Hello,

We run a chain of pool shops that sell and repair equipment for private pools. We need a cordless tracked pool cleaner to sell under our own label, 30,000 a year. It has to clean the floor, the walls and the waterline of pools up to 200 m² and 3 m deep, and run for 2.5 hours on a charge.

Most of our customers already own our 21 V, 3.5 A charger, which ends in a 5.5 × 2.5 mm barrel plug. The cleaner must take that plug and be full again within 3 hours.

It should hold 1.5 litres of leaves and sand, up to 1 kg, and keep back grains of 0.2 mm. The owner empties it by hand, without tools. With the filter taken out, a 12 mm test finger must not reach the blades of any pump.

One person lifts it out of the pool with one hand while it is still full of water. Dry, it may weigh 7 kg at most. It must fit our storage crate, which is 400 mm long, 350 mm wide and 240 mm high inside, with nothing taken off.

It lives in chlorinated water and dries in full sun. All that is electrical must be sealed to IP68 at the full depth.

Cleaners come back to our own benches, and the agreement with our shops is reviewed every year on how long repairs take. Tracks, brushes and the battery must therefore be replaceable with ordinary screwdrivers.

Please send us your proposal with an honest list of what is still unproven.

Kind regards,
Purchasing, pool equipment

The designer's answer:

Four cases rule this machine: 0.3 bar of water at 3 m, a wall that it must hold on to by grip alone, 2.5 hours on one charge, and the lift out. For the lift I take 110 N: 60 N of cleaner and 5 litres of water that have not yet drained.

The charger settles the battery. 21 V is five lithium-ion cells in series at 4.2 V. With three in parallel I get 18.5 V, 7.8 Ah and 144 Wh, so 2.5 hours allow a mean of 58 W.

**Staying on the wall**

A propeller pump draws water in through the floor and the filter and blows it out of the deck. On a wall that jet presses the tracks on. At 12 m³/h, 3.3 litres a second leave through about 1,950 mm² between the slats at 1.7 m/s, which gives 5.7 N. The propeller needs 0.11 N m; the 48 mm brushless motor is rated at 0.125 N m and draws 2.4 A, or 44 W.

Without floats the machine would weigh about 8 N in water, more than the jet. A stronger jet is one way out. To climb against 2 N of drag at a friction of 0.56, it would have to give (8 + 2) / 0.56 = 18 N. Power rises with the cube of the flow, so that takes about 5.5 times the pump power and empties the pack in under an hour. I choose three blocks of closed-cell foam instead. Their 695 cm³ lift 6.8 N and leave about 1.2 N, so climbing against 2 N of drag takes a friction of 3.2 / 5.7 = 0.56. With 487 cm³ it would take 5.2 / 5.7 = 0.91, which is more than I can count on. So the side blocks reach down beside the basket almost to the floor, and the nose block down towards the brush tunnel. The height of the nose block trims the machine.

To climb, the tracks must touch first. They are 356 mm long over the ribs, and the hull's tail stays 2 mm inside them, so it does not ground as the nose rises.

**Brush, wheel and motor want the same place**

The simplest drive puts each motor in line with its front wheel. But the brush axis lies 45 mm from the wheel's axis, and a brush of 40 mm radius and a motor of 18 mm need 58 mm. So the motor moves 45 mm aft, and its 12-tooth pinion turns a 57-tooth ring gear inside the wheel. A second pinion in the same ring turns that side's brush half at 4.75 times wheel speed. A separate brush motor would add another shaft seal.

The motor turns at 154 rpm on the pack, so the wheel makes 32 rpm and the track 14.8 m/min. With 178 mm of brush that sweeps about 395 m² in 2.5 hours, two passes of the largest pool's floor.

The motor gives 0.45 N m, about 1.9 N m at the wheel after losses. The brush takes 0.15 × 4.75 = 0.7 N m. The remaining 1.2 N m at the track's pitch radius of 73 mm is 16 N a track, 33 N in all. Climbing with 1 kg of sand needs 1.2 N, 6 N for the sand and about 2 N of drag, so grip is the limit and not torque. At the 4.5 N m peak a pinion tooth carries 79 N, about 19 MPa in acetal.

Each wheel runs on a polyethylene bush keyed to a hollow stub of the chassis. The TPU track is moulded 3 mm short on each run and stretched on, so no tensioner is needed.

**Three shafts out of one dry box**

Separate pods for each motor and the electronics would need four lids and cables between them. I put the motors, the pack and the main board in one PC-ABS box, 210.5 by 102.5 mm, with one gasket. The two 88 mm gear motors lie end to end across it with 16 mm between them. The pack lies behind them, with the main board on a tray above. The pump motor stands in a tower of the cover, behind two lip seals.

One core pin forms the bores for motor mount, seal and drive bush in each end of the box, so they are in line. The bush passes through the chassis into the box and lines up the two. The pump motor hangs on a steel plate under blind bosses, so no screw goes through the cover into the dry room. A relief valve opens outward at 0.35 bar.

The propeller has about 1.1 to 1.3 mm at its tips. A gusset props the tower, because the cover dishes under pressure and leans it forward. Fins round the duct's mouth stand about 10 mm apart outside and 7.5 mm inside, and the gaps between the outlet slats are at most about 8 mm.

**Lifted full, emptied by hand**

The handle projects over the nose and leaves about 24 mm for the fingers. Its load goes through the shell into four screws in tall chassis posts. Pulled straight up with the chassis held fast, the front pair carries 110 × 263 / 220 = 132 N, or 66 N each. A web ties each post to the side wall, to keep the duct over the propeller.

The filter is a basket of about 1.8 litres with 180 µm mesh. It stands on a foam ring, so hardly any dirty water from the inlet gets round the mesh, and a flap shuts its inlet when it is lifted out. A push latch frees the lid, and a folding bail lifts the basket.

**Making and mending 30,000 a year**

That volume carries injection moulds, so the plastic parts get even walls, and draft on most faces along the pull. Hull and handle are ASA for the sun. Gears and wheels are acetal, the basket is polypropylene, and lid hinges and motor mounts are glass-filled PBT. Slides form the chassis' side walls with their stubs. Gasket and flaps are pressed rubber, the floats are sawn, and the pump plate is stamped. Motors, seals, pack, ultrasonic nose sensor and connectors are bought.

No cable crosses a moving joint. The panel's lead ends in a sealed M12 plug with two cores per charging pole, since a contact carries 2 A and the charger gives 3.5 A. The sensor has an M8 plug. Both leads let the shell stand beside the chassis while they are plugged.

The box is closed and leak-tested before it goes into the chassis. Shell, brushes, wheels and tracks follow. For a new battery the shop takes out four shell screws, twelve cover screws and two tray screws. For a track, a small blade frees the wheel faces. A brush half also needs its front wheel off, which is slower than I would like.

**Against the brief**

The model that follows still lacks changes named below: sand-tight openings in the hull, an earlier pump stop for the lift, stiffer side walls or a limit on the suction, and a wider brush or faster tracks unless floor and walls may have a charge each. They must be in before I release it.

- Crate: met, at 356 × 314 × 216 mm.
- Mass: about 6 kg by estimate, which meets 7 kg; to be weighed.
- Debris: missed for grains of 0.2 mm. What comes in by the inlet is held, with 1.8 litres and 0.18 mm mesh, emptied without tools. But a little water also enters the hull unfiltered, through the slots for the side plates' hooks, the latch and the lid's arms, through the air vents of the four screw wells, and past the brush pinions' journals, which have 0.3 mm of play. All of them must be made to keep sand out. What has to be worked out is a housing that the latch and the arms can move in, a cover behind the hooks that still lets a side plate be freed, vents that pass air but no sand, and a seal for the journals. A test with 0.2 mm sand must then show what still gets past.
- Test finger: met, with gaps of about 8 mm between the slats and 10 mm at most between the fins.
- One-hand lift: to be tested, with 1 kg of sand, which adds about 6 N. The screws carry it: 70 N on some 10 mm of full thread shears the ASA at 0.5 MPa, the handle's own screws stay under 1 MPa, and ASA bears about 20 MPa. I estimate that the duct shifts about 1.1 mm, which uses up the tip gap, so the pump must be off. The button stops it, but a lift doesn't until it runs dry; an earlier stop has to be worked out.
- Screwdrivers only: met. The box should be leak-tested again after a battery change. How long the repairs take isn't shown; each must be timed on a prototype.
- Volume: moulding suits it, but mould cycles and assembly time must still be worked out against 30,000 a year.
- Charging: the plug fits. 7.8 Ah at 3.5 A is 2.2 hours plus the taper; 3 hours is to be tested.
- Running 2.5 hours: to be tested. It holds only if tracks, brushes and electronics average 13 W, and their mean load is still to be calculated. At the drives' full rated current it would be 2 hours.
- 200 m²: missed for floor and walls on one charge. A pool of 10 × 20 m, 3 m deep, has 180 m² of wall as well, so 395 m² is one pass of everything with hardly any overlap. An overlap of 7 mm already uses up the 15 m² to spare, and turns take more, so the brush must get wider or the tracks faster. Or may floor and walls have a charge each?
- Walls and waterline: missed with 1 kg of sand; with an empty basket the grip is to be tested. An empty machine needs a friction of 1.2 / 5.7 = 0.21 on wet tile to hold still, and 3.2 / 5.7 = 0.56 to climb against 2 N of drag. Only 1.2 N is left to sink some 60 N of cleaner, so its weight and trim under water must be measured before the foam is cut. The brush meets the surface with the nose block still 22 mm under it, but the grip test must go on above that, where the nose block rises out of the water and lifts less. With 1 kg of sand the machine weighs 7.3 N against a 5.7 N jet, so there the target is missed; the owner must empty sand before wall work. That load would take a jet of (7.3 + 2) / 0.56 = 17 N and five times the pump power. May the walls be cleaned first, with the basket empty?
- IP68 at 3 m: to be tested, above all the shaft seals as they wear.
- Chlorine and sun: to be tested, with the acetal gears first.

One more weak spot: with a clogged basket the suction pulls the side walls in, and I estimate that this uses up the front wheel's gap to its pinion. Before release the walls need stiffer ribs there, or the controller a limit on the suction.

design.py (build123d, millimetres) builds the pieces and their assembly, and ends with product, the parts list, where each made piece names the folder of its shop programs. Its other words: bodies: what moves as one, the first standing still; joins: how the copies of a body hold; joints: a tree, each at 0 in the pose drawn; after: joints that move first; holds_by: the pair that keeps a setting, or hand, or load; stops: copies that meet at the end of a range; couples: gears, screws, belts and cables; rolls: how it runs on the floor; cables: drawn only; order: each copy with the way it comes from, and how far; show: about six seconds of the product at work; comes_out: pulls right out; along: threaded on before the wire is fixed; limbs: a latch, tab or flap that bends as part of its piece; carries: the load of its use; yearly: how many are made in a year; spec: the ratings, loads, sizes and flows of such a product; turn: leaves its place by turning; drives: what moves each axis; tools: tool points with their payload. Part 1 of 3:

FILE: design.py
"""Cordless tracked pool cleaner. The nose points to -y; the robot's left side is +x."""
import math
from functools import cache

from build123d import *


WALL = 2.5  # of the large mouldings
DRAFT, LEAST = 1, 0.6  # degrees: usual, and on ribs, bores and deep cores
GAP = 0.3  # between mouldings that meet
SIDES = (1, -1)  # left, right
PILOT = {2.2: 1.7, 2.9: 2.3, 3.5: 2.7, 4.2: 3.3}  # cored holes for thread-forming screws
CLEAR = {2.2: 2.5, 2.9: 3.2, 3: 3.4, 3.5: 3.9, 4.2: 4.6}

# Running gear. Its pieces lie about their axle: x up, z outward from the pads on the chassis' side
WHEELBASE, AXLE_Z, PAD_X = 204, 77, 122  # unloaded, on the brush's straight fins; 2 N bend them and set the tracks down by 1
FRONT_Y, REAR_Y = -WHEELBASE / 2, WHEELBASE / 2
TRACK_Z = (2.5, 30)  # inner and outer edge
TRACK_IN, TRACK_OUT, RIB_R = 70.5, 73.5, 76  # radii of the rims, the band and the ribs
TRACK_STRETCH = 3  # each run is moulded and drawn this much short; stretched on, the band of 90 Shore A pulls with 15 N
TRACK_PITCH, WHEEL_TEETH, TRACK_TEETH, TRACK_RIBS = 12, 38, 72, 48
TRACK_LINE = TRACK_PITCH * WHEEL_TEETH / math.tau  # pitch radius
TOOTH_H, TOOTH_W, RIB_W = 2.5, (6, 4), (4.6, 3.6)  # inner teeth and outer ribs: widths at root and tip
RIM_START, RIM_END, RIM_BORE, WEB_Z, HUB_Z, WINDOW_R = 0.6, 30.3, 66.4, (13.7, 16.2), (1.5, 25), (26.4, 38)  # wheel
STUB_D, STUB_END, BUSH_D, FLANGE = 24, 25.3, 30, 1.2  # stub axle and its bush
SEAT_PLAY, RUN_PLAY, PILOT_PLAY = 0.2, 0.22, 0.06  # on the diameter, at the drives: a keyed bush in its seat, what turns on it, and a motor's pilot
FACE_R, FACE_Z, FACE_CONE, CAP_R, COLLAR_Z = 71, (31.8, 34), (35, 62), 24, 28.5  # wheel face: rim and middle, and the cone between them
PLATE_Z, PLATE_HALF, POCKET_HALF, POCKET_R, POCKET_DEEP = 31.3, 67.6, 49, 77.5, 7  # side plate
PLATE_POSTS = [(up, along) for up in (-38, 16) for along in (-12, 12)]  # they stand in cups on the chassis
HOOK_AT, HOOK, HOOK_BARB = (-11, 14), (12, 1.8), 0.8  # two hooks snap through the chassis' wall: place of the outer face, width and thickness

# Ring gear in the front wheel, with the motor's and the brush's pinion in it
MODULE, RING_TEETH, PINION_TEETH, SHIFT, BACKLASH = 2, 57, 12, 0.4, 0.3
RATIO = RING_TEETH / PINION_TEETH
MESH = MODULE * (RING_TEETH - PINION_TEETH) / 2  # centre distance
GEAR_Z = (4.6, 12.6)
JOURNAL_D, SLEEVE_BUSH_D, SLEEVE_BUSH_LONG, BUSH_LUG = 14, 18.5, 4.5, (1.2, 3)  # the pinions' hubs, and the keyed bushes that they run in
MOTOR_Y, MOTOR_Z, MOTOR_X = FRONT_Y + MESH, AXLE_Z, 96  # the gearbox's face
SHAFT_D, SHAFT_LONG, CROSS_PIN_AT, MOTOR_PCD, MOTOR_PILOT = 8, 20, 17, 28, 22

# Brush
BRUSH_ANGLE = 56.4  # below the horizontal, seen from the front axle
BRUSH_Y = FRONT_Y - MESH * math.cos(math.radians(BRUSH_ANGLE))
BRUSH_Z = AXLE_Z - MESH * math.sin(math.radians(BRUSH_ANGLE))
BRUSH_R, SLEEVE_R, CORE_R = 40.3, 22.5, 20  # the fins reach 1.8 beyond the tracks' ribs, and the floor bends them by that
BRUSH_X, CORE_END = (1, 89), 90.2
FINS, FLAPS = 20, 5  # rows, and flaps in a row
SLIT_DEEP, SLIT_W = 14, (0.7, 1.8)  # width at the root and at the tip
HEX, HEX_LONG, ROD_D, ROD_HALF = 12, 16, 8, 123
ARCH_HALF = 91.5

# Hull, in level sections: z, half width, nose, nose at the corner, its radius, half width at the tail, tail, tail at the corner, its radius, wall factor for the lean
SEAM_Z, FLOOR_Z, SIDE_X, SIDE_LEAN = 108, 11, 121, 0.8


def side_x(z):
    """The chassis' side at this height."""
    return SIDE_X - (SEAM_Z - z) * math.tan(math.radians(SIDE_LEAN))


SEAM = (SEAM_Z, SIDE_X, -174.5, -168, 5, SIDE_X, 176, 152, 42, 1.05)
CREASE = (149, 109, -146.5, -140.5, 7, 103, 166, 137, 22, 1.3)
SHOULDER = (177, 103.5, -124.5, -119.5, 7, 98, 156, 131, 20, 1.26)
NOSE_ROWS = [SEAM, (122, 120.3, -170, -163, 5, 119.5, 174, 148, 40, 1.1), (136, 117.5, -161, -154.5, 6, 114, 171, 142, 33, 1.25), CREASE]
BROW = (209, 72.5, -99, -96.5, 7, 72.5, 140, 125, 18, 1.35)
TUB_ROWS = [(z, side_x(z), nose, corner, 5, side_x(z), tail, tail_corner, radius, lean) for z, nose, corner, tail, tail_corner, radius, lean in (
    (FLOOR_Z, -119, -117, 135, 130, 18, 1.6), (30, -146, -143, 156, 142, 29, 1.3), (52, -162, -158, 168, 149, 37, 1.1), (80, -171, -165.5, 174, 151, 40, 1.05))] + [SEAM]
# The tail keeps within 74 of the rear axle, so that the tracks stay on the floor while the nose climbs a wall
DECK_Z, CROWN_R, DROOP_Y, DROOP_R = 207, 520, -10, 420  # the deck is crowned across, and falls away behind DROOP_Y
CHEEK_SECTION = [(118.5, 122), (116.5, 151, 60), (110.5, 175, 16), (90, 197)]  # x, z, radius
CHEEK_SIDE = [(-141, 122), (-113, 160, 30), (-100, 175, 30), (-79, 193, 8), (4, 193, 25), (68, 171, 100), (100, 153, 40), (114, 122)]  # y, z, radius
CHEEK_POCKET, CHEEK_BEVEL, CHEEK_LEAN = [(-91, 126), (-64, 184, 3), (-2, 184, 10), (22, 171, 10), (58, 126)], 58, 19  # y, z, radius; degrees
POCKET_SECTION = [(119.5, 127), (114, 151, 60), (108.2, 174, 16), (88, 195.5)]  # its floor, which runs out behind the track
GUARD_R = 73.5  # of the discs that shield the front wheels
SENSOR_Y, SENSOR_Z, SENSOR_LEAN = -124.8, 164, 7  # middle of the window
WINDOW, WINDOW_SEAT, SENSOR_SCREW_X, LENS_D = (65, 22), 1.3, 22, 12
HANDLE_IN, HANDLE_END, HANDLE_SEAT, HANDLE_TOP, HANDLE_WALL = 74, -55, 177, 215, 3.2
HANDLE_SCREWS = [(81.7, -102), (87, -112)]
GRIP_HALF, GRIP_EDGE = 66, [(-152, 193), (-130, 203)]
LID_EDGE = (27, 460, 24)  # the deck ends on a bow: y in the middle, twice its radius, y of the straight part at the hinge
LEDGE = [(19, 191.5), (134, 156), (141, 146), (200, 146)]  # y, z: what lid and basket lie on
LID_PLAN = [(83, 5), (96.5, 60, 150), (98, 139, 12), (0, 168, 280)]
HINGE_X, HINGE_Y, HINGE_Z, HINGE_PIN = 45, 4, 196, (4, 16)  # two pins under the deck
ARM_T, ARM_R, ARM_STOP = 4, (22, 32), 4.2  # the swan-neck arms: thickness, radii of the bow, and the stop's height over the pin
ARM_PAD_Z, ARM_EAR, ARM_SCREW, KEEPER_SCREW, KEEPER_T = 199.3, (185.5, 188.5), (7, 66), (7, -1.6), 3.5
LATCH_HALF, LATCH_Y, LATCH_FOOT, LATCH_SCREW = 22, 148, 168, (13, 128)
LATCH_STRAP, LATCH_PAD, TONGUE_HALF, LATCH_CATCH, LATCH_TURN = 10, (147.5, 159), 8, 1.6, 7  # two straps carry the pad, and that the hook; degrees
NOTCH_Z, LIP_Y = 165, 160.5  # the thumb's notch in the lid's tail, and the lip over it to lift by
LID_OPEN = 110  # degrees: past upright, until its arms meet the deck from below
POSTS, POST_TOP = [(106, -104), (96, 116)], 140  # the screws between chassis and shell, all open to the underside
POST_WEB = 2.9  # at its root: a web ties each post to the side wall, which keeps the duct over the impeller and the wall straight behind each stub axle

# Deck fittings
PUMP_Y, OUTLET_R, GRILLE_R, GRILLE_SCREW_X, EAR_Z, SLATS, SLAT_PITCH = -11, 27.5, 30, 34, 202.7, 5, 9.6
EAR = (81, 14, 4)  # over both of the grille's ears, their width, and their corners
VENT_D, VENT_Z = 4, 198  # two holes in the duct let the air out from under the deck
PANEL_Y, PANEL, PANEL_T = -68.5, (97, 45), 2.4
PANEL_SCREW = (40.5, -83)
BUTTON, BUTTON_D, BUTTON_SEAT, BUTTON_HOLE = (25, PANEL_Y), 24, 204.2, 14
LAMP_X, LAMP_SEAT = -28.5, 202.4
LAMPS = [(LAMP_X, PANEL_Y + step) for step in (-10, 0, 10)]
SOCKET_Y, SOCKET_SEAT, SOCKET_BOSS = -63, 206.5, 4.2  # a 14 mm tube spanner has room round its nut
CAP_PLAN, TETHER_AT, TETHER_D = [(5, -9, 2), (9.5, -5, 3), (9.5, 1, 3), (12.5, 5, 2), (12.5, 10.5, 2.5)], 16, 2.6  # the cap, and its anchor behind the sealed cup
POD, POD_Z = (85, 37), (176, 197)  # the sealed cup under the panel
PANEL_BOARD_Z, PANEL_BOARD_SCREWS, POD_GLAND = 191, [(-15, -60), (10, -78)], (-5, -73)

# Sealed box
BOX_PLAN, BOX_Z, BOX_WALL, BOX_FLANGE = (0, -29, 210.5, 102.5, 9), (17, 101), 3, 10  # outside of the wall at its rim
BOX_SCREWS = [(x, y) for x in (-100, -50, 0, 50, 100) for y in (-86, 28)] + [(x, y) for x in (-111, 111) for y in (-29,)]
BOX_FEET, MOUNT_POST, TRAY_POST = [(86, -67), (86, 8)], (86, -31), (86, -10)
# One core pin forms three bores in line in each end of the box: for the motor mount's spigot, the lip seal and the drive bush
SPIGOT_D, DRIVE_SEAL, SEAL_X, BOSS_X = 14, (SHAFT_D, 16, 5), 104, 111.5
MOUNT_T, MOUNT_EAR = 3.2, 4
SADDLE_AT, MOTOR_D, CORD = 40, 36, 3  # a saddle in the box and a rib of the cover catch the tail of each gear motor
PACK, PACK_Y, PAD_T = (140, 56, 51), -10.4, 2  # it lifts out behind the motors
TRAY_Z, TRAY_T, BOARD_Z, BOARD_T = 72.5, 2.2, 82.5, 1.6
BOARD, BOARD_Y, BOARD_SCREW = (150, 50), -9, (56, 20)
COVER_TOP, TOWER_TOP, RELIEF_AT = 120, 156, (62, -62)
GUSSET_T, GUSSET_HIGH, GUSSET_END = 2.2, 20, -74  # from the tower to the cover's front edge: it keeps the impeller upright in its duct under the water's pressure
PUMP_D, PUMP_LONG, PUMP_FACE, PUMP_PILOT, PUMP_PCD, PUMP_SHAFT = 48, 45, 152, 16, 30, 6
PUMP_PLATE, PLATE_CORNER = (94, 24, 2), 6  # the pump motor stands on it, and it hangs on two blind bosses of the cover
IMPELLER_Z, IMPELLER_R, BLADES = 175, 26.3, 4
DUCT_Z = IMPELLER_Z - 1
GUARD_FINS, GUARD_RING = 14, (20.5, 26.5)  # fins 7.5 apart round the duct's mouth keep fingers from the impeller
# Sealed sockets in the cover, M12 and M8 to IEC 61076-2: place, ways, plug's thread, thread in the wall, flange, its height, tail, solder cups, nut
BULKHEADS = {"Panel": ((-62, 4), 8, 12, 16, 20, 4, 15, 4, (19, 3)), "Sensor": ((62, 4), 4, 8, 10, 13, 3, 12, 3, (12, 2.5))}
# Their angled plugs: length of thread, ring, its length, body, height of the bend, arm, cable
LEAD_PLUGS = {"Panel": (8.5, 20, 14, 19, 26, 29, 6), "Sensor": (6.5, 10, 11, 12.5, 19, 24, 4)}
# Headers on the main board: ways, pitch, and where each stands
HEADERS = {"Battery": (4, 3.96, [(0, -27)]), "Pump": (3, 3.96, [(36, 9)]), "Charge": (2, 3.96, [(-40, 9)]), "Motor": (6, 2.5, [(37, -29), (-37, -29)]), "Panel": (5, 2.5, [(-65, BOARD_Y)]), "Sensor": (4, 2.5, [(65, BOARD_Y)])}

# Filter
BASKET, BASKET_Y, BASKET_Z, BASKET_WALL, MESH_T = (170, 89), 86.5, 17, 2, 0.5
MESH_Z, INLET, INLET_Y, THROAT_Z = (26, 148), (110, 24), 72, 52
FUNNEL, INLET_SEAL = (3.8, 11), (134, 48, 5)  # the basket's lead-in over the inlet, wide and high; the foam ring that it stands on
DRAIN, DRAIN_AT, FLAP_T = (56, 34), (42, 114), 1.5
BAIL_X, BAIL_REACH, BAIL_T, BAIL_PIN, BAIL_LEG = (89, 93.6), (49, 58), 4.4, 4, 35  # its legs and its bar, each inside and outside; the legs' straight length

# Floats: they leave about 1 N of weight under water, midway between the axles, which the 6 N jet holds on a wall; the robot is trimmed by the nose float's height
FLOAT, FLOAT_AT = (25, 66, 102), (104.3, 74.4, 69)
NOSE_FLOAT, NOSE_FLOAT_AT, SADDLE_X = (184, 48, 40.6), (0, -121, 111.7), 60


# ---------------------------------------------------------------- drawing helpers

def slope(degrees):
    return math.tan(math.radians(degrees))


def polar(radius, degrees):
    return radius * math.cos(math.radians(degrees)), radius * math.sin(math.radians(degrees))


def corners(points):
    """Each corner (x, y[, radius]) of a closed outline, with the unit vectors to the corner before and after it."""
    spots = [Vector(p[0], p[1]) for p in points]
    for k, p in enumerate(points):
        yield spots[k], (spots[k - 1] - spots[k]).normalized(), (spots[(k + 1) % len(spots)] - spots[k]).normalized(), p[2] if len(p) > 2 else 0


def wire(points, plane=Plane.XY):
    """The closed outline through these corners, rounded where a corner has a radius."""
    ends = []
    for at, back, on, radius in corners(points):
        half = math.radians(back.get_angle(on)) / 2
        run, inward = radius / math.tan(half), (back + on).normalized() if radius else back
        ends.append((at + back * run, at + inward * (radius / math.sin(half) - radius), at + on * run, radius))
    edges = []
    for (first, middle, last, radius), following in zip(ends, ends[1:] + ends[:1]):
        if radius:
            edges.append(Edge.make_three_point_arc(first, middle, last))
        edges.append(Edge.make_line(last, following[0]))
    return plane * Wire(edges)


def inset(points, by):
    """The same outline drawn smaller all round."""
    hand = math.copysign(1, sum(a[0] * b[1] - a[1] * b[0] for a, b in zip(points, points[1:] + points[:1])))
    moved = []
    for at, back, on, radius in corners(points):
        before, after = Vector(back.Y, -back.X) * hand, Vector(-on.Y, on.X) * hand
        to = at + (before + after) * (by / (1 + before.dot(after)))
        convex = math.copysign(1, on.cross(back).Z * hand)
        moved.append((to.X, to.Y, max(radius - by * convex, 0.4) if radius else 0))
    return moved


def both(points):
    """A whole outline from its half at +x."""
    return list(points) + [(-p[0], *p[1:]) for p in reversed(points) if p[0]]


def oblong(x, y, long, wide, radius=0):
    return [(x + a * long / 2, y + b * wide / 2, radius) for a, b in ((1, -1), (1, 1), (-1, 1), (-1, -1))]


def drafted(points, z0, z1, draft=DRAFT, plane=Plane.XY):
    """A prism that has this outline at z0 and narrows by the draft toward z1."""
    if not draft:
        return Solid.extrude(Face(wire(points, plane.offset(z0))), plane.z_dir * (z1 - z0))
    return Solid.make_loft([wire(points, plane.offset(z0)), wire(inset(points, abs(z1 - z0) * slope(draft)), plane.offset(z1))], ruled=True)


def across(points, x0, x1, draft=0):
    """An outline in (y, z), drawn out along x."""
    return drafted(points, x0, x1, draft, Plane.YZ)


def lengthwise(points, y0, y1):
    """An outline in (x, z), drawn out along y."""
    return drafted(points, -y0, -y1, 0, Plane.XZ)


def peg(x, y, d, z0, z1, draft=DRAFT, plane=Plane.XY):
    """A boss or core pin: d across at z0, narrowing by the draft toward z1."""
    foot = Plane(plane.from_local_coords((x, y, z0)), x_dir=plane.x_dir, z_dir=plane.z_dir * math.copysign(1, z1 - z0))
    high = abs(z1 - z0)
    return Solid.make_cone(d / 2, d / 2 - high * slope(draft), high, foot) if draft else Solid.make_cylinder(d / 2, high, foot)


def pilot(x, y, screw, mouth, end, stiff=False):
    """The cored hole for a thread-forming screw; wider in stiff plastics."""
    return peg(x, y, PILOT[screw] + 0.08 * screw * stiff, mouth, end, LEAST)


def turned(points):
    """An outline in (r, z), revolved about z."""
    return Solid.revolve(Face(wire(points, Plane.XZ)), 360, Axis.Z)


def pair(solid):
    """A feature and its mirror image on the other side."""
    return [solid, solid.mirror(Plane.YZ)]


def spots(points):
    return [(side * x, y) for x, y in points for side in SIDES]


# ---------------------------------------------------------------- the skin; "t" is how far inside the outer face a body lies

def level(row, t=0.0, upright=False):
    """One level section of the hull: bowed at nose and tail, with round corners."""
    z, half, nose, nose_corner, nose_r, tail_half, tail, tail_corner, tail_r, lean = row
    side, t = t * (SEAM[-1] if upright else lean), t * lean
    front, rear = Vector(half - side, nose_corner + t), Vector(tail_half - side, tail_corner - t)
    flip = lambda p: Vector(-p.X, p.Y)
    face = Face(Wire([Edge.make_three_point_arc(flip(front), (0, nose + t), front), Edge.make_line(front, rear),
                      Edge.make_three_point_arc(rear, (0, tail - t), flip(rear)), Edge.make_line(flip(rear), flip(front))]))
    for end, radius in ((front, nose_r), (rear, tail_r)):
        face = face.fillet_2d(max(radius - t, 1.5), [v for v in face.vertices() if abs(v.Y - end.Y) < 0.001])
    return face.outer_wire().moved(Pos(0, 0, z))


@cache
def crown(t=0.0):
    """All that lies under the deck and the lid's top."""
    top, edge = DECK_Z - t, DECK_Z - t - CROWN_R + math.sqrt(CROWN_R ** 2 - 130 ** 2)
    points = [Vector(x, DROOP_Y, z) for x, z in ((-130, edge), (0, top), (130, edge), (130, 60), (-130, 60))]
    section = Face(Wire([Edge.make_three_point_arc(*points[:3]), *(Edge.make_line(points[k], points[(k + 1) % 5]) for k in (2, 3, 4))]))
    pivot = Axis((0, DROOP_Y, DECK_Z - DROOP_R), (-1, 0, 0))
    return Solid.extrude(section, (0, -200, 0)) + Solid.make_loft([section.outer_wire().rotate(pivot, angle) for angle in range(0, 43, 6)])


def deck_z(x, y=DROOP_Y):
    return DECK_Z - x * x / (2 * CROWN_R) - max(y - DROOP_Y, 0) ** 2 / (2 * DROOP_R)


def ledge_z(y):
    (y0, z0), (y1, z1) = next(p for p in zip(LEDGE, LEDGE[1:]) if y <= p[1][0])
    return z0 + (z1 - z0) * (y - y0) / (y1 - y0)


def over_ledge(t=0.0):
    """All that lies above the ledge under the lid."""
    return across(inset([(0, ledge_z(0)), *LEDGE[1:], (200, 240), (0, 240)], -t), -140, 140)


def behind_deck(t=0.0):
    """All that lies behind the deck's bowed edge."""
    middle, bow, straight = LID_EDGE
    sections = []
    for z in (170, 215):
        y = lambda x: min(middle - x * x / bow, straight) - t + (205 - z) * slope(2)
        knee = math.sqrt((middle - straight) * bow)
        edges = [Edge.make_three_point_arc(*[(side * x, y(x), z) for x in (knee, 80, 115)]) for side in SIDES]
        path = [(115, y(115), z), (115, 220, z), (-115, 220, z), (-115, y(115), z)]
        sections.append(Wire([Edge.make_line((-knee, y(0), z), (knee, y(0), z)), *edges, *(Edge.make_line(a, b) for a, b in zip(path, path[1:]))]))
    return Solid.make_loft(sections, ruled=True) + drafted(oblong(0, 140, 260, 160), 130, 180, 0)


SENSOR_PLANE = Plane((0, SENSOR_Y, SENSOR_Z), x_dir=(1, 0, 0), z_dir=(0, -math.cos(math.radians(SENSOR_LEAN)), math.sin(math.radians(SENSOR_LEAN))))


def sensor_recess(t=0.0):
    back, mouth = both([(37, -14, 4), (43, 22, 2)]), both([(43, -28, 5), (52, 22, 2)])
    recess = Solid.make_loft([wire(inset(back, -t), SENSOR_PLANE.offset(-t)), wire(inset(mouth, -t), SENSOR_PLANE.offset(34))], ruled=True)
    return recess if t else recess.fillet(1.5, recess.faces().sort_by_distance(SENSOR_PLANE.origin)[0].edges())


def cheeks(t=0.0):
    """The side panels that stand proud of the hull, each with a bevelled pocket."""
    section = lambda points, by: Solid.make_loft([wire(inset(both(points), by), Plane.XZ.offset(y)) for y in (-150, 0, 150)])
    side = across(inset(CHEEK_SIDE, t), -130, 130)
    if t:  # the wall steps in behind the pocket
        start, end = CHEEK_POCKET[0][0], CHEEK_POCKET[-1][0]
        step = drafted([(-130, start), (130, start), (130, end), (-130, end)], 120, 200, -DRAFT) - section(POCKET_SECTION, 0.8 * t)
        return (section(CHEEK_SECTION, t + 0.2) & side) - step
    body = section(CHEEK_SECTION, 0) & side
    body = body.chamfer(2, None, [e for e in body.edges() if abs(e.center().X) > 85 and e.center().Z > 127 and abs((e @ 0).X - (e @ 1).X) < 60
                                  and any(abs(f.normal_at().X) < 0.01 for f in body.faces() if e in f.edges())])
    (x, z, _), (flat, rise) = CHEEK_SECTION[1], polar(1, CHEEK_LEAN)
    face, outline = Plane((x, 0, z), x_dir=(0, 1, 0), z_dir=(flat, 0, rise)), [(p[0], (p[1] - z) / flat, *p[2:]) for p in CHEEK_POCKET]
    sharp = [p[:2] for p in outline]
    return body - pair(drafted(inset(sharp, -5 * slope(CHEEK_BEVEL)), 5, -7, CHEEK_BEVEL, face) - section(POCKET_SECTION, 0))


@cache
def shell_body(t=0.0):
    """The upper shell as a solid."""
    top = Solid.make_loft([level(SHOULDER, t), level(BROW, t)], ruled=True) & crown(t)
    if not t:
        top = top.solid().fillet(3, [e for e in top.edges() if e.center().Z > 197 and e.center().Y < 60 and abs(e.center().X) > 70 and abs((e @ 0).Z - (e @ 1).Z) < 12 or e.center().Z > 200 and e.center().Y < -95])
    hull = Solid.make_loft([level(row, t) for row in NOSE_ROWS]) + Solid.make_loft([level(CREASE, t), level(SHOULDER, t)], ruled=True) + top
    seat = drafted(inset(oblong(HANDLE_IN + 30, HANDLE_END - 50, 60, 100), -t - GAP), HANDLE_SEAT - t, 215, -DRAFT)
    fender = peg(FRONT_Y, AXLE_Z, 2 * (GUARD_R - 0.7 - t), -130, 130, 0, Plane.YZ) & drafted(oblong(0, FRONT_Y, 2 * (SIDE_X + 0.5 - 1.4 * t), 200), SEAM_Z, 160, LEAST)
    return hull - (over_ledge(t) & behind_deck(t)) - pair(seat) + cheeks(t) + fender - sensor_recess(t)


def brush_arch(t=0.0):
    """The tunnel that the brush runs in, with the bevel round its mouth."""
    rear, top = BRUSH_Y + BRUSH_R + 1.2, BRUSH_Z + BRUSH_R + 1.7
    side = [(-200, 0), (rear + 1.5, 0), (rear, top, BRUSH_R + 1), (-200, top - 1)]
    tunnel = across(inset(side, -t), -100, 100) & lengthwise(inset(both([(ARCH_HALF + 1, -5), (ARCH_HALF, top + 0.5, 5)]), -t), -210, -70)
    mouth = lambda z, half, y, bow, lean, corner=10: wire(inset(both([(half + 40, y - 40), (half, y, corner), (0, y - bow, 40 * half / bow)]), -t * lean), Plane.XY.offset(z))
    rows = [(4, 90, -102, 1, 1.3), (28, 90, -132, 1, 1.2), (52, 90, -147, 1, 1.1), (78, 90, -153, 1, 1.1)]
    return tunnel + Solid.make_loft([mouth(*row) for row in rows]) + Solid.make_loft([mouth(*rows[-1]), mouth(106.5, 101, -171.5, 8, 1.35, 40)], ruled=True)


@cache
def tub_body(t=0.0):
    """The chassis as a solid."""
    body = Solid.make_loft([level(row, t, True) for row in TUB_ROWS])
    if t:
        body = body.split(Plane.XY.offset(FLOOR_Z + t))
    return body - brush_arch(t)


@cache
def handle_body(t=0.0):
    """The handle as a solid; inside its wall it runs out at the bottom."""
    low = both([(106.5, -166, 14), (105.5, -100, 400), (105.5, -40)])
    high = both([(77, -146, 12), (66, -100, 40), (66, -40)])
    body = Solid.make_loft([wire(inset(low, t * 1.3), Plane.XY.offset(HANDLE_SEAT - 2)), wire(inset(high, t * 1.3), Plane.XY.offset(HANDLE_TOP + 1))], ruled=True)
    side = inset([(HANDLE_END + 0.5, 170), (HANDLE_END, 201.5), (-102, 201.5, 30), (-141, HANDLE_TOP, 10), (-180, HANDLE_TOP - 1), (-180, 170)], t)
    slot = drafted(inset(both([(60, -137.5, 14), (HANDLE_IN, -123.5, 8), (HANDLE_IN, -30)]), -t), 170, 220, -0.6)
    body = body & across(side, -120, 120)
    if not t:
        body = body.solid().fillet(2, [e for e in body.edges() if min((e @ 0).Z, (e @ 1).Z) > 201 and e.geom_type != GeomType.LINE])
    return body - slot


def handle_underside():
    """What is cut from under the handle: it lies on its seats and on the cheeks, and rises to the front."""
    cheek = inset(CHEEK_SIDE, -GAP)
    grip = across([*GRIP_EDGE, *((y, 170) for y, _ in reversed(GRIP_EDGE))], -80, 80) & lengthwise(both([(GRIP_HALF + 6, 170), (GRIP_HALF - 10, 210)]), -160, -120)
    return across([(-180, 160), (-180, 208), (-122, HANDLE_SEAT, 8), (-40, HANDLE_SEAT), (-40, 160)], -125, 125) + across(cheek, -125, 125) + grip


@cache
def lid_body(t=0.0):
    body = drafted(inset(both(LID_PLAN), t - 0.8), 135, 212, 2) & crown(t)
    return body.solid().fillet(6 - t, [e for e in body.edges() if min((e @ 0).Z, (e @ 1).Z) > 150 and e.center().Y > 6])


# ---------------------------------------------------------------- chassis, shell, handle and lid

def axle(side, y, z=AXLE_Z, x=PAD_X):
    """The frame of a piece of the running gear: z outward, x up."""
    return Plane((side * x, y, z), x_dir=(0, 0, 1), z_dir=(side, 0, 0))


def leaning(offset, far):
    """The slab from a plane parallel to the chassis' left side outward."""
    return lengthwise([(side_x(z) + o, z) for z, o in ((-60, offset), (-60, far), (200, far), (200, offset))], -260, 260)


def outboard():
    """All that lies outside the inner face of the left wheel guard."""
    return lengthwise([(118.45 - (z - FLOOR_Z) * slope(LEAST), z) for z in (-60, 200)] + [(220, 200), (220, -60)], -260, 260)


def stub_axle():
    """A hollow stub with a boss for the screw; two notches key the bush, and two the disc."""
    with BuildPart() as stub:
        add([peg(0, 0, 34, -2.5, 0), peg(0, 0, STUB_D, 0, STUB_END, LEAST)])
        add(peg(0, 0, 18.8, -1, STUB_END, -LEAST), mode=Mode.SUBTRACT)
        add(peg(0, 0, 8.6, -1.5, STUB_END, LEAST))
        add(pilot(0, 0, 4.2, STUB_END, 1), mode=Mode.SUBTRACT)
        add([drafted(oblong(0, y, 4.4, 6), STUB_END - 5, STUB_END, -DRAFT) for y in (-11, 11)], mode=Mode.SUBTRACT)
        add([drafted(oblong(x, 0, 6, 4.4), STUB_END - 2.5, STUB_END, -DRAFT) for x in (-11, 11)], mode=Mode.SUBTRACT)
    return stub.part


def bush_seat(reach):
    """The bore for a pinion's bushes, with the way for their lugs, from this far out to the pad."""
    high, wide = BUSH_LUG
    return peg(0, 0, SLEEVE_BUSH_D, reach - PAD_X, 1, 0) + drafted(oblong(SLEEVE_BUSH_D / 2, 0, 2 * high + 0.4, wide + 0.3), reach - PAD_X, 1, 0)


def nose_float_room():
    (long, wide, high), (x, y, z) = NOSE_FLOAT, NOSE_FLOAT_AT
    return drafted(oblong(x, y, long + 0.8, wide + 0.8), z - high / 2, z + high, -DRAFT)


def well(x, y, t=0.0):
    """The shaft that a shell screw is driven up through."""
    return peg(x, y, 9.6 + 2 * t, POST_TOP - WALL + t, FLOOR_Z - 4, -LEAST)


def well_vent(x, y):
    """A notch that lets the air out of the top of a well."""
    return drafted(oblong(x, y + 6.4, 1.6, 4), POST_TOP - WALL - 1.5, POST_TOP + 3, -DRAFT)


def wall_inside(z):
    return side_x(z) - WALL * SEAM[-1]


HOOK_SEAT = wall_inside(AXLE_Z + HOOK_AT[0]) - PAD_X


def hook_holes(start=HOOK_SEAT - 1):
    (up, along), (wide, thick), room = HOOK_AT, HOOK, HOOK_BARB + 0.2
    return [drafted(oblong(up, way * (along - (thick + room) / 2), wide + 0.4, thick + room), start, 1, 0) for way in SIDES]


def inlet_plan(by=0.0):
    return inset(oblong(0, INLET_Y, *INLET, 3), -by)


def drain_slots():
    x, y = DRAIN_AT
    return [oblong(side * x + 8.5 * k, y + 5, 4.5, 18, 2) for side in SIDES for k in (-2.5, -1.5, -0.5, 0.5, 1.5, 2.5)]


def plug_spots(long, wide):
    """Where a flap's three plugs stand, from its middle."""
    return [(k * (long / 2 - 8), 5 - wide / 2) for k in (-1, 0, 1)]


@cache
def make_chassis():
    floor = FLOOR_Z + WALL
    with BuildPart() as chassis:
        add(tub_body())
        guard = peg(FRONT_Y, AXLE_Z, 2 * GUARD_R, 117, 130, DRAFT, Plane.YZ) & outboard() & across([(-180, FLOOR_Z), (-95, FLOOR_Z), (-95, SEAM_Z), (-180, SEAM_Z)], 110, 130) - leaning(0.5, 40)
        add(pair(guard))
        add(tub_body(WALL), mode=Mode.SUBTRACT)
        # inlet throat, feet for the sealed box, ribs for the floor and the floats, posts for the shell
        add(Solid.make_loft([wire(inlet_plan(by), Plane.XY.offset(z)) for by, z in ((2.7, floor - 1), (2.45, 27), (1.1, 30))], ruled=True))
        add([peg(x, y, 14, floor - 1, BOX_Z[0]) for x, y in spots(BOX_FEET)])
        add([drafted(oblong(0, y, 2 * side_x(FLOOR_Z) - 3, 1.8), floor - 1, floor + 2.5) for y in (38, 98.5)])
        (x, y, z), inner, end = FLOAT_AT, FLOAT_AT[0] - FLOAT[0] / 2 - 1.4, FLOAT[1] / 2 + 1.4
        corner = [(inner + u, y - end + v) for u, v in ((40, -1.3), (-1.3, -1.3), (-1.3, 7), (1.3, 7), (1.3, 1.3), (40, 1.3))]
        ribs = [drafted(plan, floor - 1, z - 2, 0.5) for plan in (corner, oblong(inner, y + end - 2, 2.6, 16))] + [drafted(oblong(x + 12, y, 44, 2), floor - 1, z - FLOAT[2] / 2, 0.5)]
        add([half for rib in ribs for half in pair(rib - leaning(-1.2, 40))])
        saddles = [oblong(SADDLE_X, NOSE_FLOAT_AT[1], 2.1, NOSE_FLOAT[1] + 10), oblong(NOSE_FLOAT[0] / 2 + 0.9, BRUSH_Y, 2.4, 22)]
        add([half for plan, foot in zip(saddles, (60, 78)) for half in pair(drafted(plan, foot, SEAM_Z, 0.5) - brush_arch(WALL / 2) - nose_float_room())])
        add([half for x, y in POSTS for half in pair(drafted(oblong(x + 15, y, 30, POST_WEB), floor - 1, SEAM_Z - 0.5, 0.5) - leaning(-1.2, 40))])
        for x, y in spots(POSTS):
            add((well(x, y, 2.2) + peg(x, y, 12.6, POST_TOP - 1, POST_TOP + 1.5)).split(Plane.XY.offset(FLOOR_Z + 1)))
            add([well(x, y), well_vent(x, y), peg(x, y, CLEAR[4.2], POST_TOP - 4, POST_TOP + 1, 0), peg(x, y, 8.5, POST_TOP, POST_TOP + 2, -10)], mode=Mode.SUBTRACT)
        # stub axles, and pads for the pinions' bushes and the side plates
        for side in SIDES:
            add([axle(side, y) * stub_axle() for y in (FRONT_Y, REAR_Y)])
            for y, z, reach in ((MOTOR_Y, MOTOR_Z, 112), (BRUSH_Y, BRUSH_Z, 88)):
                add(peg(0, 0, SLEEVE_BUSH_D + 5.5, -2.6, 0, DRAFT, axle(side, y, z)))
                add(axle(side, y, z) * bush_seat(reach), mode=Mode.SUBTRACT)
            add([peg(up, along, 11, -2.8, 1.5, DRAFT, axle(side, 0)) for up, along in PLATE_POSTS])
            add([*(peg(up, along, 7.2, -0.5, 2, -5, axle(side, 0)) for up, along in PLATE_POSTS), *(axle(side, 0) * hole for hole in hook_holes())], mode=Mode.SUBTRACT)
        add(drafted(inlet_plan(), 31, FLOOR_Z - 1, -DRAFT), mode=Mode.SUBTRACT)
        add([hole for x, y in spots(BOX_FEET) for hole in (peg(x, y, 9, BOX_Z[0] - WALL, FLOOR_Z - 1, -DRAFT), peg(x, y, CLEAR[4.2], FLOOR_Z, BOX_Z[0] + 1, 0))], mode=Mode.SUBTRACT)
        add([drafted(slot, FLOOR_Z - 1, floor + 1, -DRAFT) for slot in drain_slots()], mode=Mode.SUBTRACT)
        add([peg(x + u, y + v, 3.2, FLOOR_Z - 1, floor + 1, 0) for x, y in spots([DRAIN_AT]) for u, v in plug_spots(*DRAIN)], mode=Mode.SUBTRACT)
    return chassis.part


def panel_plan(by=0.0):
    half, front, rear = PANEL[0] / 2, PANEL_Y - PANEL[1] / 2, PANEL_Y + PANEL[1] / 2
    return inset(both([(half, front, 8), (half, rear, 8), (14, rear, 2), (11, rear + 2.5, 3)]), -by)


def pod_plan(by=0.0):
    return inset(oblong(0, PANEL_Y, *POD, POD[1] / 2 - 0.5), -by)


def ear_plan(by=0.0):
    """The grille's two ears, as a bar through its ring."""
    return inset(oblong(0, PUMP_Y, *EAR), -by)


def basket_plan(by=0.0):
    return inset(oblong(0, BASKET_Y, *BASKET, 8), -by)


def window_plan(by=0.0):
    return inset(oblong(0, 0, *WINDOW, WINDOW[1] / 2 - 0.1), -by)


SLOT_Y = LATCH_Y + 2  # the edge that the latch hooks under


def latch_slot():
    """The latch's tongue goes down through it; its rear edge is bevelled, since the hook swings in from behind."""
    top, front = LEDGE[-1][1], LATCH_Y - 4.6
    return across([(front, top - 4), (SLOT_Y, top - 4), (SLOT_Y + 0.05, top - 1.5), (SLOT_Y + 3.5, top + 1), (front - 0.1, top + 1)], -TONGUE_HALF - 0.6, TONGUE_HALF + 0.6)


def arm_slot(side):
    """Where a hinge arm comes up through the ledge; its roof is the lid's stop."""
    return drafted(oblong(side * HINGE_X, HINGE_Y + ARM_R[1] - 8.2, ARM_T + 1, 18), HINGE_Z + ARM_STOP, 180, -LEAST)


@cache
def make_shell():
    skin = shell_body(0.8)
    with BuildPart() as shell:
        add(shell_body())
        add(shell_body(WALL), mode=Mode.SUBTRACT)
        # bosses for the chassis screws, and tabs that find the chassis' rim
        add([peg(x, y, 8.2, POST_TOP, 175, -LEAST) & skin for x, y in spots(POSTS)])
        add([pilot(x, y, 4.2, POST_TOP, 165 if y < 0 else 158) for x, y in spots(POSTS)], mode=Mode.SUBTRACT)
        tabs = [oblong(side * 118, y, 12, 1.4) for side in SIDES for y in (-130, 38, 111)] + [oblong(side * 40, y, 1.4, 14) for side in SIDES for y in (-173, 173)]
        rim = Solid.extrude(Face(level(SEAM, WALL + GAP)), (0, 0, -4))
        add([piece for tab in tabs for rib in [drafted(tab, SEAM_Z - 4, 146, -0.5)] for piece in (rib & skin, rib & rim)])
        add([drafted(oblong(side * 117, FLOAT_AT[1], 18, 1.2), FLOAT_AT[2] + FLOAT[2] / 2, 175, -0.5) & skin for side in SIDES])  # these keep the floats down
        add([drafted(oblong(side * SADDLE_X, -134, 1.2, 18), NOSE_FLOAT_AT[2] + NOSE_FLOAT[2] / 2 + 0.3, 180, -0.5) & skin for side in SIDES])
        # seat of the control panel
        add(drafted(panel_plan(2.6), 198, 210, -DRAFT) & crown(1.2) - crown(PANEL_T + WALL))
        add([peg(x, y, 6, 192, 202, -DRAFT) for x, y in spots([PANEL_SCREW])])
        add(drafted(panel_plan(0.1), 200, 210, -DRAFT) - crown(PANEL_T), mode=Mode.SUBTRACT)
        add([drafted(pod_plan(0.3), 190, 210, -LEAST), drafted(oblong(0, SOCKET_Y + TETHER_AT - 2, 6, 9, 2), 190, 210, -LEAST)], mode=Mode.SUBTRACT)
        add([pilot(x, y, 2.9, 204, 193.6) for x, y in spots([PANEL_SCREW])], mode=Mode.SUBTRACT)
        # seat of the outlet grille
        add(drafted(ear_plan(2.4), EAR_Z - 2.3, 208, -DRAFT) & crown(1.2))
        add([peg(side * GRILLE_SCREW_X, PUMP_Y, 7, 189.4, EAR_Z - 1, -DRAFT) for side in SIDES])
        add([drafted(ear_plan(0.2), EAR_Z, 210, -DRAFT), peg(0, PUMP_Y, 2 * GRILLE_R + 0.1, 190, 210, -LEAST)], mode=Mode.SUBTRACT)
        add([pilot(side * GRILLE_SCREW_X, PUMP_Y, 3.5, EAR_Z, 191) for side in SIDES], mode=Mode.SUBTRACT)
        # seat of the sensor window
        add([drafted(window_plan(0.15), -WINDOW_SEAT, 2, -8, SENSOR_PLANE), drafted(window_plan(-3), -WALL - 0.3, 0, -8, SENSOR_PLANE)], mode=Mode.SUBTRACT)
        add([peg(x, y, CLEAR[3.5], HANDLE_SEAT - 4, HANDLE_SEAT + 1, 0) for x, y in spots(HANDLE_SCREWS)], mode=Mode.SUBTRACT)
        # filter well: the basket's opening, the slot that the latch hooks under, and the cheeks, bosses and stops of the lid's hinges
        add([drafted(basket_plan(0.2), 148, 190, -LEAST), latch_slot()], mode=Mode.SUBTRACT)
        d, low = HINGE_PIN[0], HINGE_Z - HINGE_PIN[0] / 2
        for side in SIDES:
            x = side * HINGE_X
            add([drafted(oblong(x + u * (ARM_T / 2 + 1.2), HINGE_Y - 2.4, 1.6, 15), low, 206, -LEAST) & crown(1.2) for u in SIDES])
            add([peg(x + u, v, 6, low, 206, -DRAFT) & crown(1.2) - drafted(ear_plan(0.5), EAR_Z - 1, 210, 0) for u, v in spots([KEEPER_SCREW])])
            add(drafted(oblong(x, HINGE_Y + 15.5, ARM_T + 2, 4), HINGE_Z + ARM_STOP, 206, -DRAFT) & crown(1.2))
            add([drafted(oblong(x, HINGE_Y, 12, d + 0.2), low + d + 0.1, low - 1, -LEAST), arm_slot(side)], mode=Mode.SUBTRACT)
            add([pilot(x + u, v, 2.9, low, low + 7.5) for u, v in spots([KEEPER_SCREW])], mode=Mode.SUBTRACT)
    return shell.part


@cache
def make_handle():
    with BuildPart() as handle:
        add(handle_body())
        add(handle_body(HANDLE_WALL), mode=Mode.SUBTRACT)
        add([peg(x, y, 6.4, HANDLE_SEAT - 1, 205, -LEAST) & handle_body(1) for x, y in spots(HANDLE_SCREWS)])
        add([drafted(oblong(x, y, 50, 1.3), HANDLE_SEAT - 1, 210, -LEAST) & handle_body(1) for x, y in spots(HANDLE_SCREWS)])
        add([drafted(oblong(x, -148, 1.2, 30), 180, 216, -0.5) & handle_body(1) for x in (-44, -15, 15, 44)])
        add(handle_underside(), mode=Mode.SUBTRACT)
        add([pilot(x, y, 3.5, HANDLE_SEAT, HANDLE_SEAT + deep) for spot, deep in zip(HANDLE_SCREWS, (17, 11.2)) for x, y in spots([spot])], mode=Mode.SUBTRACT)
    return handle.part


def latch_notch():
    return drafted(oblong(0, 163, 2 * LATCH_HALF + 1, 24), NOTCH_Z, 140, -DRAFT)


LIP_PLAN = both([(LATCH_HALF + 0.2, LIP_Y - 6.5), (LATCH_HALF - 2, LIP_Y, 3)])


ARM_SCREWS = [(side * HINGE_X + u, v) for side in SIDES for u, v in spots([ARM_SCREW])]


@cache
def make_lid():
    with BuildPart() as lid:
        add(lid_body())
        add(lid_body(WALL), mode=Mode.SUBTRACT)
        # the front edge is thinned to turn clear of the deck; pads and bosses for arms and latch; cheeks that shut the latch's notch
        add(crown(1.2) & drafted(oblong(0, 15, 158, 40), 190, 210, 0) - behind_deck(-2.8), mode=Mode.SUBTRACT)
        add([drafted(oblong(side * HINGE_X, HINGE_Y + sum(ARM_R) / 2 - 1, ARM_T + 1, 6), ARM_PAD_Z, 206, -DRAFT) & crown(1.2) for side in SIDES])
        for screws, foot, deep in ((ARM_SCREWS, ARM_EAR[1], 7.5), (spots([LATCH_SCREW]), LATCH_FOOT + 2.4, 8.6)):
            add([peg(x, y, 6, foot, foot + 20, -DRAFT) & crown(1.2) for x, y in screws])
            add([pilot(x, y, 2.9, foot, foot + deep, True) for x, y in screws], mode=Mode.SUBTRACT)
        add(pair(drafted(oblong(LATCH_HALF + 1.5, LATCH_Y + 10, 1.2, 26), 145, 185, -0.5) & lid_body(1.2)))
        add(over_ledge(-0.05), mode=Mode.INTERSECT)
        add(behind_deck(-1), mode=Mode.INTERSECT)
        add(latch_notch(), mode=Mode.SUBTRACT)
        add(drafted(LIP_PLAN, NOTCH_Z, NOTCH_Z + 2.2, 3))
    return lid.part


@cache
def make_hinge_arm():
    """A swan neck that reaches under the deck. The origin is its pin; x points aft, y up."""
    (inner, outer), top, ear, (low, high) = ARM_R, ARM_PAD_Z - HINGE_Z, ARM_SCREW[1] - HINGE_Y, (z - HINGE_Z for z in ARM_EAR)
    with BuildPart() as arm:
        with BuildSketch(Plane.XY.offset(-ARM_T / 2)) as profile:
            Circle(outer)
            Circle(inner, mode=Mode.SUBTRACT)
            Polygon((0, 0), polar(60, -LID_OPEN - 10), (60, -60), (60, top), (0, top), align=None, mode=Mode.INTERSECT)
            with Locations(Rot(0, 0, -LID_OPEN)):  # the spoke, whose edge lies level under the stop when the lid is open
                Polygon((0, -ARM_STOP), polar(outer, -10), (inner + 4, ARM_STOP), (0, ARM_STOP), align=None)
            Circle(ARM_STOP)
            Polygon((inner + 4, -6.5), (outer + 7, -6.5), (ear - 4, low), (ear + 4, low), (ear + 4, high + 3), (outer - 2, top), (inner + 4, top), align=None)
            fillet([profile.vertices().sort_by_distance(spot)[0] for spot in (polar(inner, 11 - LID_OPEN), polar(outer, -12))], 1.5)
            Circle(HINGE_PIN[0] / 2 + 0.1, mode=Mode.SUBTRACT)
        extrude(amount=ARM_T)
        add([drafted(oblong(ear, (low + high) / 2, 8, high - low), 0, side * (ARM_SCREW[0] + 3.5), 0.5) for side in SIDES])
        add([peg(ear, side * ARM_SCREW[0], CLEAR[2.9], -low + 1, -high - 1, 0, Plane.XZ) for side in SIDES], mode=Mode.SUBTRACT)
    return arm.part


@cache
def make_hinge_keeper():
    """A fork that holds a hinge pin up in the shell's cheeks, between two lips. The origin is the pin's middle."""
    seat, end = -HINGE_PIN[0] / 2, HINGE_PIN[1] / 2 + 0.3
    with BuildPart() as keeper:
        add(drafted(both([(6, -13, 1), (end + 2.5, -10, 1), (end + 2.5, 4, 1)]), seat, seat - KEEPER_T))
        add([drafted(oblong(side * (end + 1), 0.6, 2, 5), seat, seat + 3.5) for side in SIDES])
        add(drafted(oblong(0, 0, ARM_T + 0.8, 19, 0.8), seat, seat - KEEPER_T, -DRAFT), mode=Mode.SUBTRACT)
        add([peg(x, y - HINGE_Y, CLEAR[2.9], seat, seat - KEEPER_T, 0) for x, y in spots([KEEPER_SCREW])], mode=Mode.SUBTRACT)
    return keeper.part


CATCH_Z = LEDGE[-1][1] - WALL - 0.4


def latch_window(front):
    """The opening between the latch's two straps."""
    return drafted(oblong(0, (LATCH_PAD[1] + LATCH_FOOT) / 2, 2 * (LATCH_HALF - LATCH_STRAP), LATCH_FOOT - LATCH_PAD[1], 1.5), -front, -LATCH_Y - 1, 0, Plane.XZ)


@cache
def make_latch():
    """A springy frame under the lid's tail: 12 N on its ribbed pad draw the hook from under the shell. The hook's ramp runs out at its tip."""
    y, foot, barb, tip, (low, high) = LATCH_Y, LATCH_FOOT, SLOT_Y + LATCH_CATCH, CATCH_Z - 5, LATCH_PAD
    arm = [(LATCH_SCREW[1] - 6, foot), (y - 1.8, foot, 1), (y - 1.4, tip), (y - 0.7, tip), (barb, CATCH_Z - 0.7), (barb, CATCH_Z), (y, CATCH_Z), (y, foot + 2.4, 2.4), (LATCH_SCREW[1] - 6, foot + 2.4)]
    with BuildPart() as latch:
        add(across(arm, -LATCH_HALF, LATCH_HALF))
        add(pair(lengthwise([(TONGUE_HALF - 0.6, tip - 1), (TONGUE_HALF, low, 1), (LATCH_HALF + 1, low), (LATCH_HALF + 1, tip - 1)], y - 3, barb + 1)), mode=Mode.SUBTRACT)
        add(latch_window(y - 3), mode=Mode.SUBTRACT)
        add([drafted(oblong(0, (low + high) / 2 + 3.6 * k, 2 * LATCH_HALF - 2, 1.4), -y + 0.5, -y - 3, 1, Plane.XZ) for k in (-1, 0, 1)])
        add([peg(x, v, CLEAR[2.9], foot - 1, foot + 3, 0) for x, v in spots([LATCH_SCREW])], mode=Mode.SUBTRACT)
    return latch.part


# ---------------------------------------------------------------- deck fittings

GRILLE_HEAD = EAR_Z + 2.2
PANEL_HEAD = round(deck_z(PANEL_SCREW[0]) - 0.6, 1)


def vent(side):
    return peg(0, VENT_Z, VENT_D, -PUMP_Y - side * (OUTLET_R - 0.7), -PUMP_Y - side * 3 * OUTLET_R, 0, Plane.XZ)


@cache
def make_grille():
    """The outlet with its slats, and the duct that the impeller runs in."""
    with BuildPart() as grille:
        with Locations((0, PUMP_Y)):
            add(turned([(GRILLE_R - 0.1, 208), (GRILLE_R, EAR_Z), (GRILLE_R - 0.5, DUCT_Z), (0, DUCT_Z), (0, 208)]))
        add(drafted(ear_plan(), EAR_Z, 208))
        with Locations((0, PUMP_Y)):
            add(turned([(OUTLET_R, 209), (OUTLET_R - 0.3, 195), (OUTLET_R + 0.1, DUCT_Z + 3), (OUTLET_R + 1, DUCT_Z), (0, DUCT_Z), (0, 209)]), mode=Mode.SUBTRACT)
        ring = peg(0, PUMP_Y, 2 * OUTLET_R + 2, 190, 210, 0)
        add([drafted(oblong(0, PUMP_Y + SLAT_PITCH * (k - (SLATS - 1) / 2), 70, 1.9), 195, 208) & ring for k in range(SLATS)])
        add(crown(), mode=Mode.INTERSECT)
        add([vent(side) for side in SIDES], mode=Mode.SUBTRACT)
        add([hole for side in SIDES for hole in (peg(side * GRILLE_SCREW_X, PUMP_Y, CLEAR[3.5], EAR_Z - 1, 208, 0), peg(side * GRILLE_SCREW_X, PUMP_Y, 7, GRILLE_HEAD, 208, -5))], mode=Mode.SUBTRACT)
    return grille.part


def lamp_plan(x, y, by=0.0):
    return inset(oblong(x, y, 7.5, 3.2, 1.5), -by)

@cache
def make_panel():
    with BuildPart() as panel:
        add(drafted(panel_plan(), 202, 208) & crown() - crown(PANEL_T))
        # skirt with a step for the cup's weld, pads for button, lamps and socket, bosses for the board
        skirt = drafted(pod_plan(), 206, POD_Z[1]) + drafted(pod_plan(-1.22), POD_Z[1], POD_Z[1] - 1.5)
        add((skirt - drafted(pod_plan(-2.4), 206, POD_Z[1] - 2, -DRAFT)) & crown(1))
        add([peg(*BUTTON, BUTTON_D + 8.6, BUTTON_SEAT - 1.6, 206, -DRAFT) & crown(1), drafted(oblong(LAMP_X, PANEL_Y, 13, 28, 5), LAMP_SEAT, 206, -DRAFT) & crown(1)])
        add(peg(0, SOCKET_Y, 16, SOCKET_SEAT - SOCKET_BOSS, 206, -DRAFT))
        add([peg(x, y, 5, PANEL_BOARD_Z + BOARD_T, 205.3, -DRAFT) for x, y in PANEL_BOARD_SCREWS])
        add([pilot(x, y, 2.2, PANEL_BOARD_Z + BOARD_T, 204, True) for x, y in PANEL_BOARD_SCREWS], mode=Mode.SUBTRACT)
        add([peg(*BUTTON, BUTTON_D + 2.6, BUTTON_SEAT, 208, -15), peg(*BUTTON, BUTTON_HOLE, 200, 208, 0)], mode=Mode.SUBTRACT)
        add(drafted(oblong(LAMP_X, PANEL_Y, 10, 27, 2), 204, 208, -5) - crown(0.6), mode=Mode.SUBTRACT)
        add([drafted(lamp_plan(x, y, 0.05), 208, 201, -LEAST) for x, y in LAMPS], mode=Mode.SUBTRACT)
        with Locations((0, SOCKET_Y)):  # the bed of the cap and its strap, and the hole for its anchor
            add([drafted(inset(both(CAP_PLAN), -0.4), SOCKET_SEAT, 208, -5), drafted(oblong(0, TETHER_AT - 2, 8.8, 9.8, 2), SOCKET_SEAT, 208, -5), peg(0, TETHER_AT, TETHER_D, 200, 208, 0)], mode=Mode.SUBTRACT)
        add(peg(0, SOCKET_Y, 12.2, 200, 208, 0) & drafted(oblong(0, SOCKET_Y, 14, 11.2), 200, 208, 0), mode=Mode.SUBTRACT)  # for an M12 DC socket with flats
        add([hole for x, y in spots([PANEL_SCREW]) for hole in (peg(x, y, CLEAR[2.9], 200, 208, 0), peg(x, y, 6, PANEL_HEAD, 208, -5))], mode=Mode.SUBTRACT)
    return panel.part


@cache
def make_panel_cup():
    with BuildPart() as cup:
        add(drafted(pod_plan(-0.1), POD_Z[1], POD_Z[0]))
        add(drafted(pod_plan(-2.2), POD_Z[1], POD_Z[0] + 2), mode=Mode.SUBTRACT)
        add(drafted(pod_plan(-1.2), POD_Z[1], POD_Z[1] - 1.6, 0), mode=Mode.SUBTRACT)
        add(peg(*POD_GLAND, 12.2, POD_Z[0] - 1, POD_Z[0] + 3, 0), mode=Mode.SUBTRACT)  # for an M12 gland
    return cup.part


SWITCH_H = 5


@cache
def make_button():
    """Its head lies on the panel and its groove squeezes the lip; only the small thin ring round the stem feels the water's pressure. z = 0 on the lip."""
    r, neck, bore, stem = BUTTON_D / 2, BUTTON_HOLE / 2 + 0.3, 5, PANEL_BOARD_Z + BOARD_T + SWITCH_H + 0.4 - BUTTON_SEAT
    with BuildPart() as button:
        with BuildSketch(Plane.XZ):
            add(Face(wire([(0, 2), (5, 2.1), (5.6, 2.4), (r, 2.4, 0.8), (r, 0), (neck, 0), (neck, -1.3), (neck + 1.1, -1.3), (neck + 1.1, -2.2), (neck - 0.5, -3.2), (bore, -3.2), (bore, 1.1, 0.6), (2.4, 1, 0.6), (2, stem), (0, stem)])))
        revolve(axis=Axis.Z)
    return button.part


@cache
def make_lamp_lens():
    """z = 0 on the panel's underside."""
    with BuildPart() as lens:
        add(drafted(lamp_plan(0, 0, 0.05), 0, deck_z(LAMP_X) - LAMP_SEAT + 0.2, LEAST))
        add(drafted(lamp_plan(0, 0, 1.2), 0, -1.2))  # flange and light pipe
        add(peg(0, 0, 3, -1.2, -7.5))
    return lens.part


@cache
def make_charge_cap():
    """Plugs the charging socket; lifted by its tab, it folds back on a strap with a barbed anchor. z = 0 on the panel."""
    r, under = TETHER_D / 2, DECK_Z - PANEL_T - SOCKET_SEAT
    with BuildPart() as cap:
        add(drafted(both(CAP_PLAN), 0, 5.2, 4))
        add(across([(-12, 1.6), (-12, 3.4, 0.6), (-5, 7, 1), (4, 7, 1), (9, 4.8), (-6, 1.6)], -4.5, 4.5))
        add(drafted(oblong(0, TETHER_AT - 2.5, 8, 10, 1.6), 0, 1.1))
        with Locations((0, TETHER_AT)):
            add(turned([(0, 0), (r, 0), (r, under), (r + 0.6, under), (r + 0.6, under - 0.5), (r - 0.5, under - 2.5), (0, under - 2.5)]))
        add(peg(0, 0, 13.6, 0, 2, 0), mode=Mode.SUBTRACT)
        add(turned([(0, 2), (3.45, 2), (3.45, -2), (2.7, -3), (1.4, -3), (1.4, 1.5), (0, 1.5)]))
    return cap.part


SENSOR_DEEP = 9


@cache
def make_sensor_window():
    """z = 0 in the face of the recess."""
    with BuildPart() as window:
        add(drafted(window_plan(), -WINDOW_SEAT, 0.5, 3))
        add([peg(side * SENSOR_SCREW_X, 0, 6, -WINDOW_SEAT, -SENSOR_DEEP) for side in SIDES])
        add([pilot(side * SENSOR_SCREW_X, 0, 2.9, -SENSOR_DEEP, -WINDOW_SEAT, True) for side in SIDES], mode=Mode.SUBTRACT)
        add(turned([(0, -2), (LENS_D / 2 + 0.2, -2), (LENS_D / 2 + 0.2, -0.4), (LENS_D / 2 + 2.5, 0.5), (0, 0.5)]), mode=Mode.SUBTRACT)
    return window.part


# ---------------------------------------------------------------- tracks, wheels, gears and brush

def involute(teeth, root, tip, thicker):
    """The outline of a 20 degree gear with a tooth on +x; thicker is added to the tooth at the pitch circle."""
    pitch = MODULE * teeth / 2
    base, inv = pitch * math.cos(math.radians(20)), lambda a: math.tan(a) - a
    half = lambda r: math.degrees((MODULE * (math.pi / 2 + 2 * SHIFT * slope(20)) + thicker) / (2 * pitch) + inv(math.radians(20)) - inv(math.acos(min(base / r, 1))))
    radii = [max(root, base) + (tip - max(root, base)) * k / 4 for k in (0, 1, 2, 3, 4)]
    edges = []
    for k in range(teeth):
        at = 360 * k / teeth
        for way in (-1, 1):
            edges.append(Edge.make_spline([Vector(polar(r, at + way * half(r))) for r in radii]))
            if root < base:
                edges.append(Edge.make_line(polar(root, at + way * half(root)), polar(base, at + way * half(root))))
        edges.append(Edge.make_three_point_arc(*(polar(tip, at + way * half(tip)) for way in (-1, 0, 1))))
        edges.append(Edge.make_three_point_arc(*(polar(root, at + a) for a in (half(root), 180 / teeth, 360 / teeth - half(root)))))
    return Face(Wire(edges))


def on_track(share):
    """The place this share of the way round the track from the middle of its top; x points outward from the line between the axles."""
    straight, bend = WHEELBASE - TRACK_STRETCH, math.pi * TRACK_LINE
    laps, run = divmod(2 * (straight + bend) * share + straight / 2, straight + bend)
    place = Pos(0, run - straight / 2) if run <= straight else Pos(0, straight / 2) * Rot(0, 0, math.degrees((run - straight) / TRACK_LINE))
    return Rot(0, 0, 180 * laps) * place


@cache
def make_track():
    low, high = TRACK_Z
    with BuildPart() as track:
        with BuildSketch(Plane.XY.offset(low)):
            SlotCenterToCenter(WHEELBASE - TRACK_STRETCH, 2 * TRACK_OUT, rotation=90)
            SlotCenterToCenter(WHEELBASE - TRACK_STRETCH, 2 * TRACK_IN, rotation=90, mode=Mode.SUBTRACT)
            with Locations([on_track((k + 0.5) / TRACK_TEETH) for k in range(TRACK_TEETH)]):
                Polygon((TRACK_IN + 0.3, -TOOTH_W[0] / 2), (TRACK_IN + 0.3, TOOTH_W[0] / 2), (TRACK_IN - TOOTH_H, TOOTH_W[1] / 2), (TRACK_IN - TOOTH_H, -TOOTH_W[1] / 2), align=None)
        extrude(amount=high - low)
        section = drafted([(TRACK_OUT - 0.5, -RIB_W[0] / 2), (RIB_R, -RIB_W[1] / 2, 0.8), (RIB_R, RIB_W[1] / 2, 0.8), (TRACK_OUT - 0.5, RIB_W[0] / 2)], low, high, 0)
        rib = section & lengthwise([(TRACK_IN, low), (RIB_R + 0.1, low, 2.4), (RIB_R + 0.1, high, 2.4), (TRACK_IN, high)], -4, 4)
        with Locations([on_track(k / TRACK_RIBS) for k in range(TRACK_RIBS)]):
            add(rib)
    return track.part


def sector(inner, outer, angle, radius):
    return [(*polar(inner / math.cos(math.radians(angle / 2)), -angle / 2), radius), (*polar(outer, -angle / 2), radius), (*polar(outer + 1, 0), 30), (*polar(outer, angle / 2), radius), (*polar(inner / math.cos(math.radians(angle / 2)), angle / 2), radius)]


RING_R = 62.6
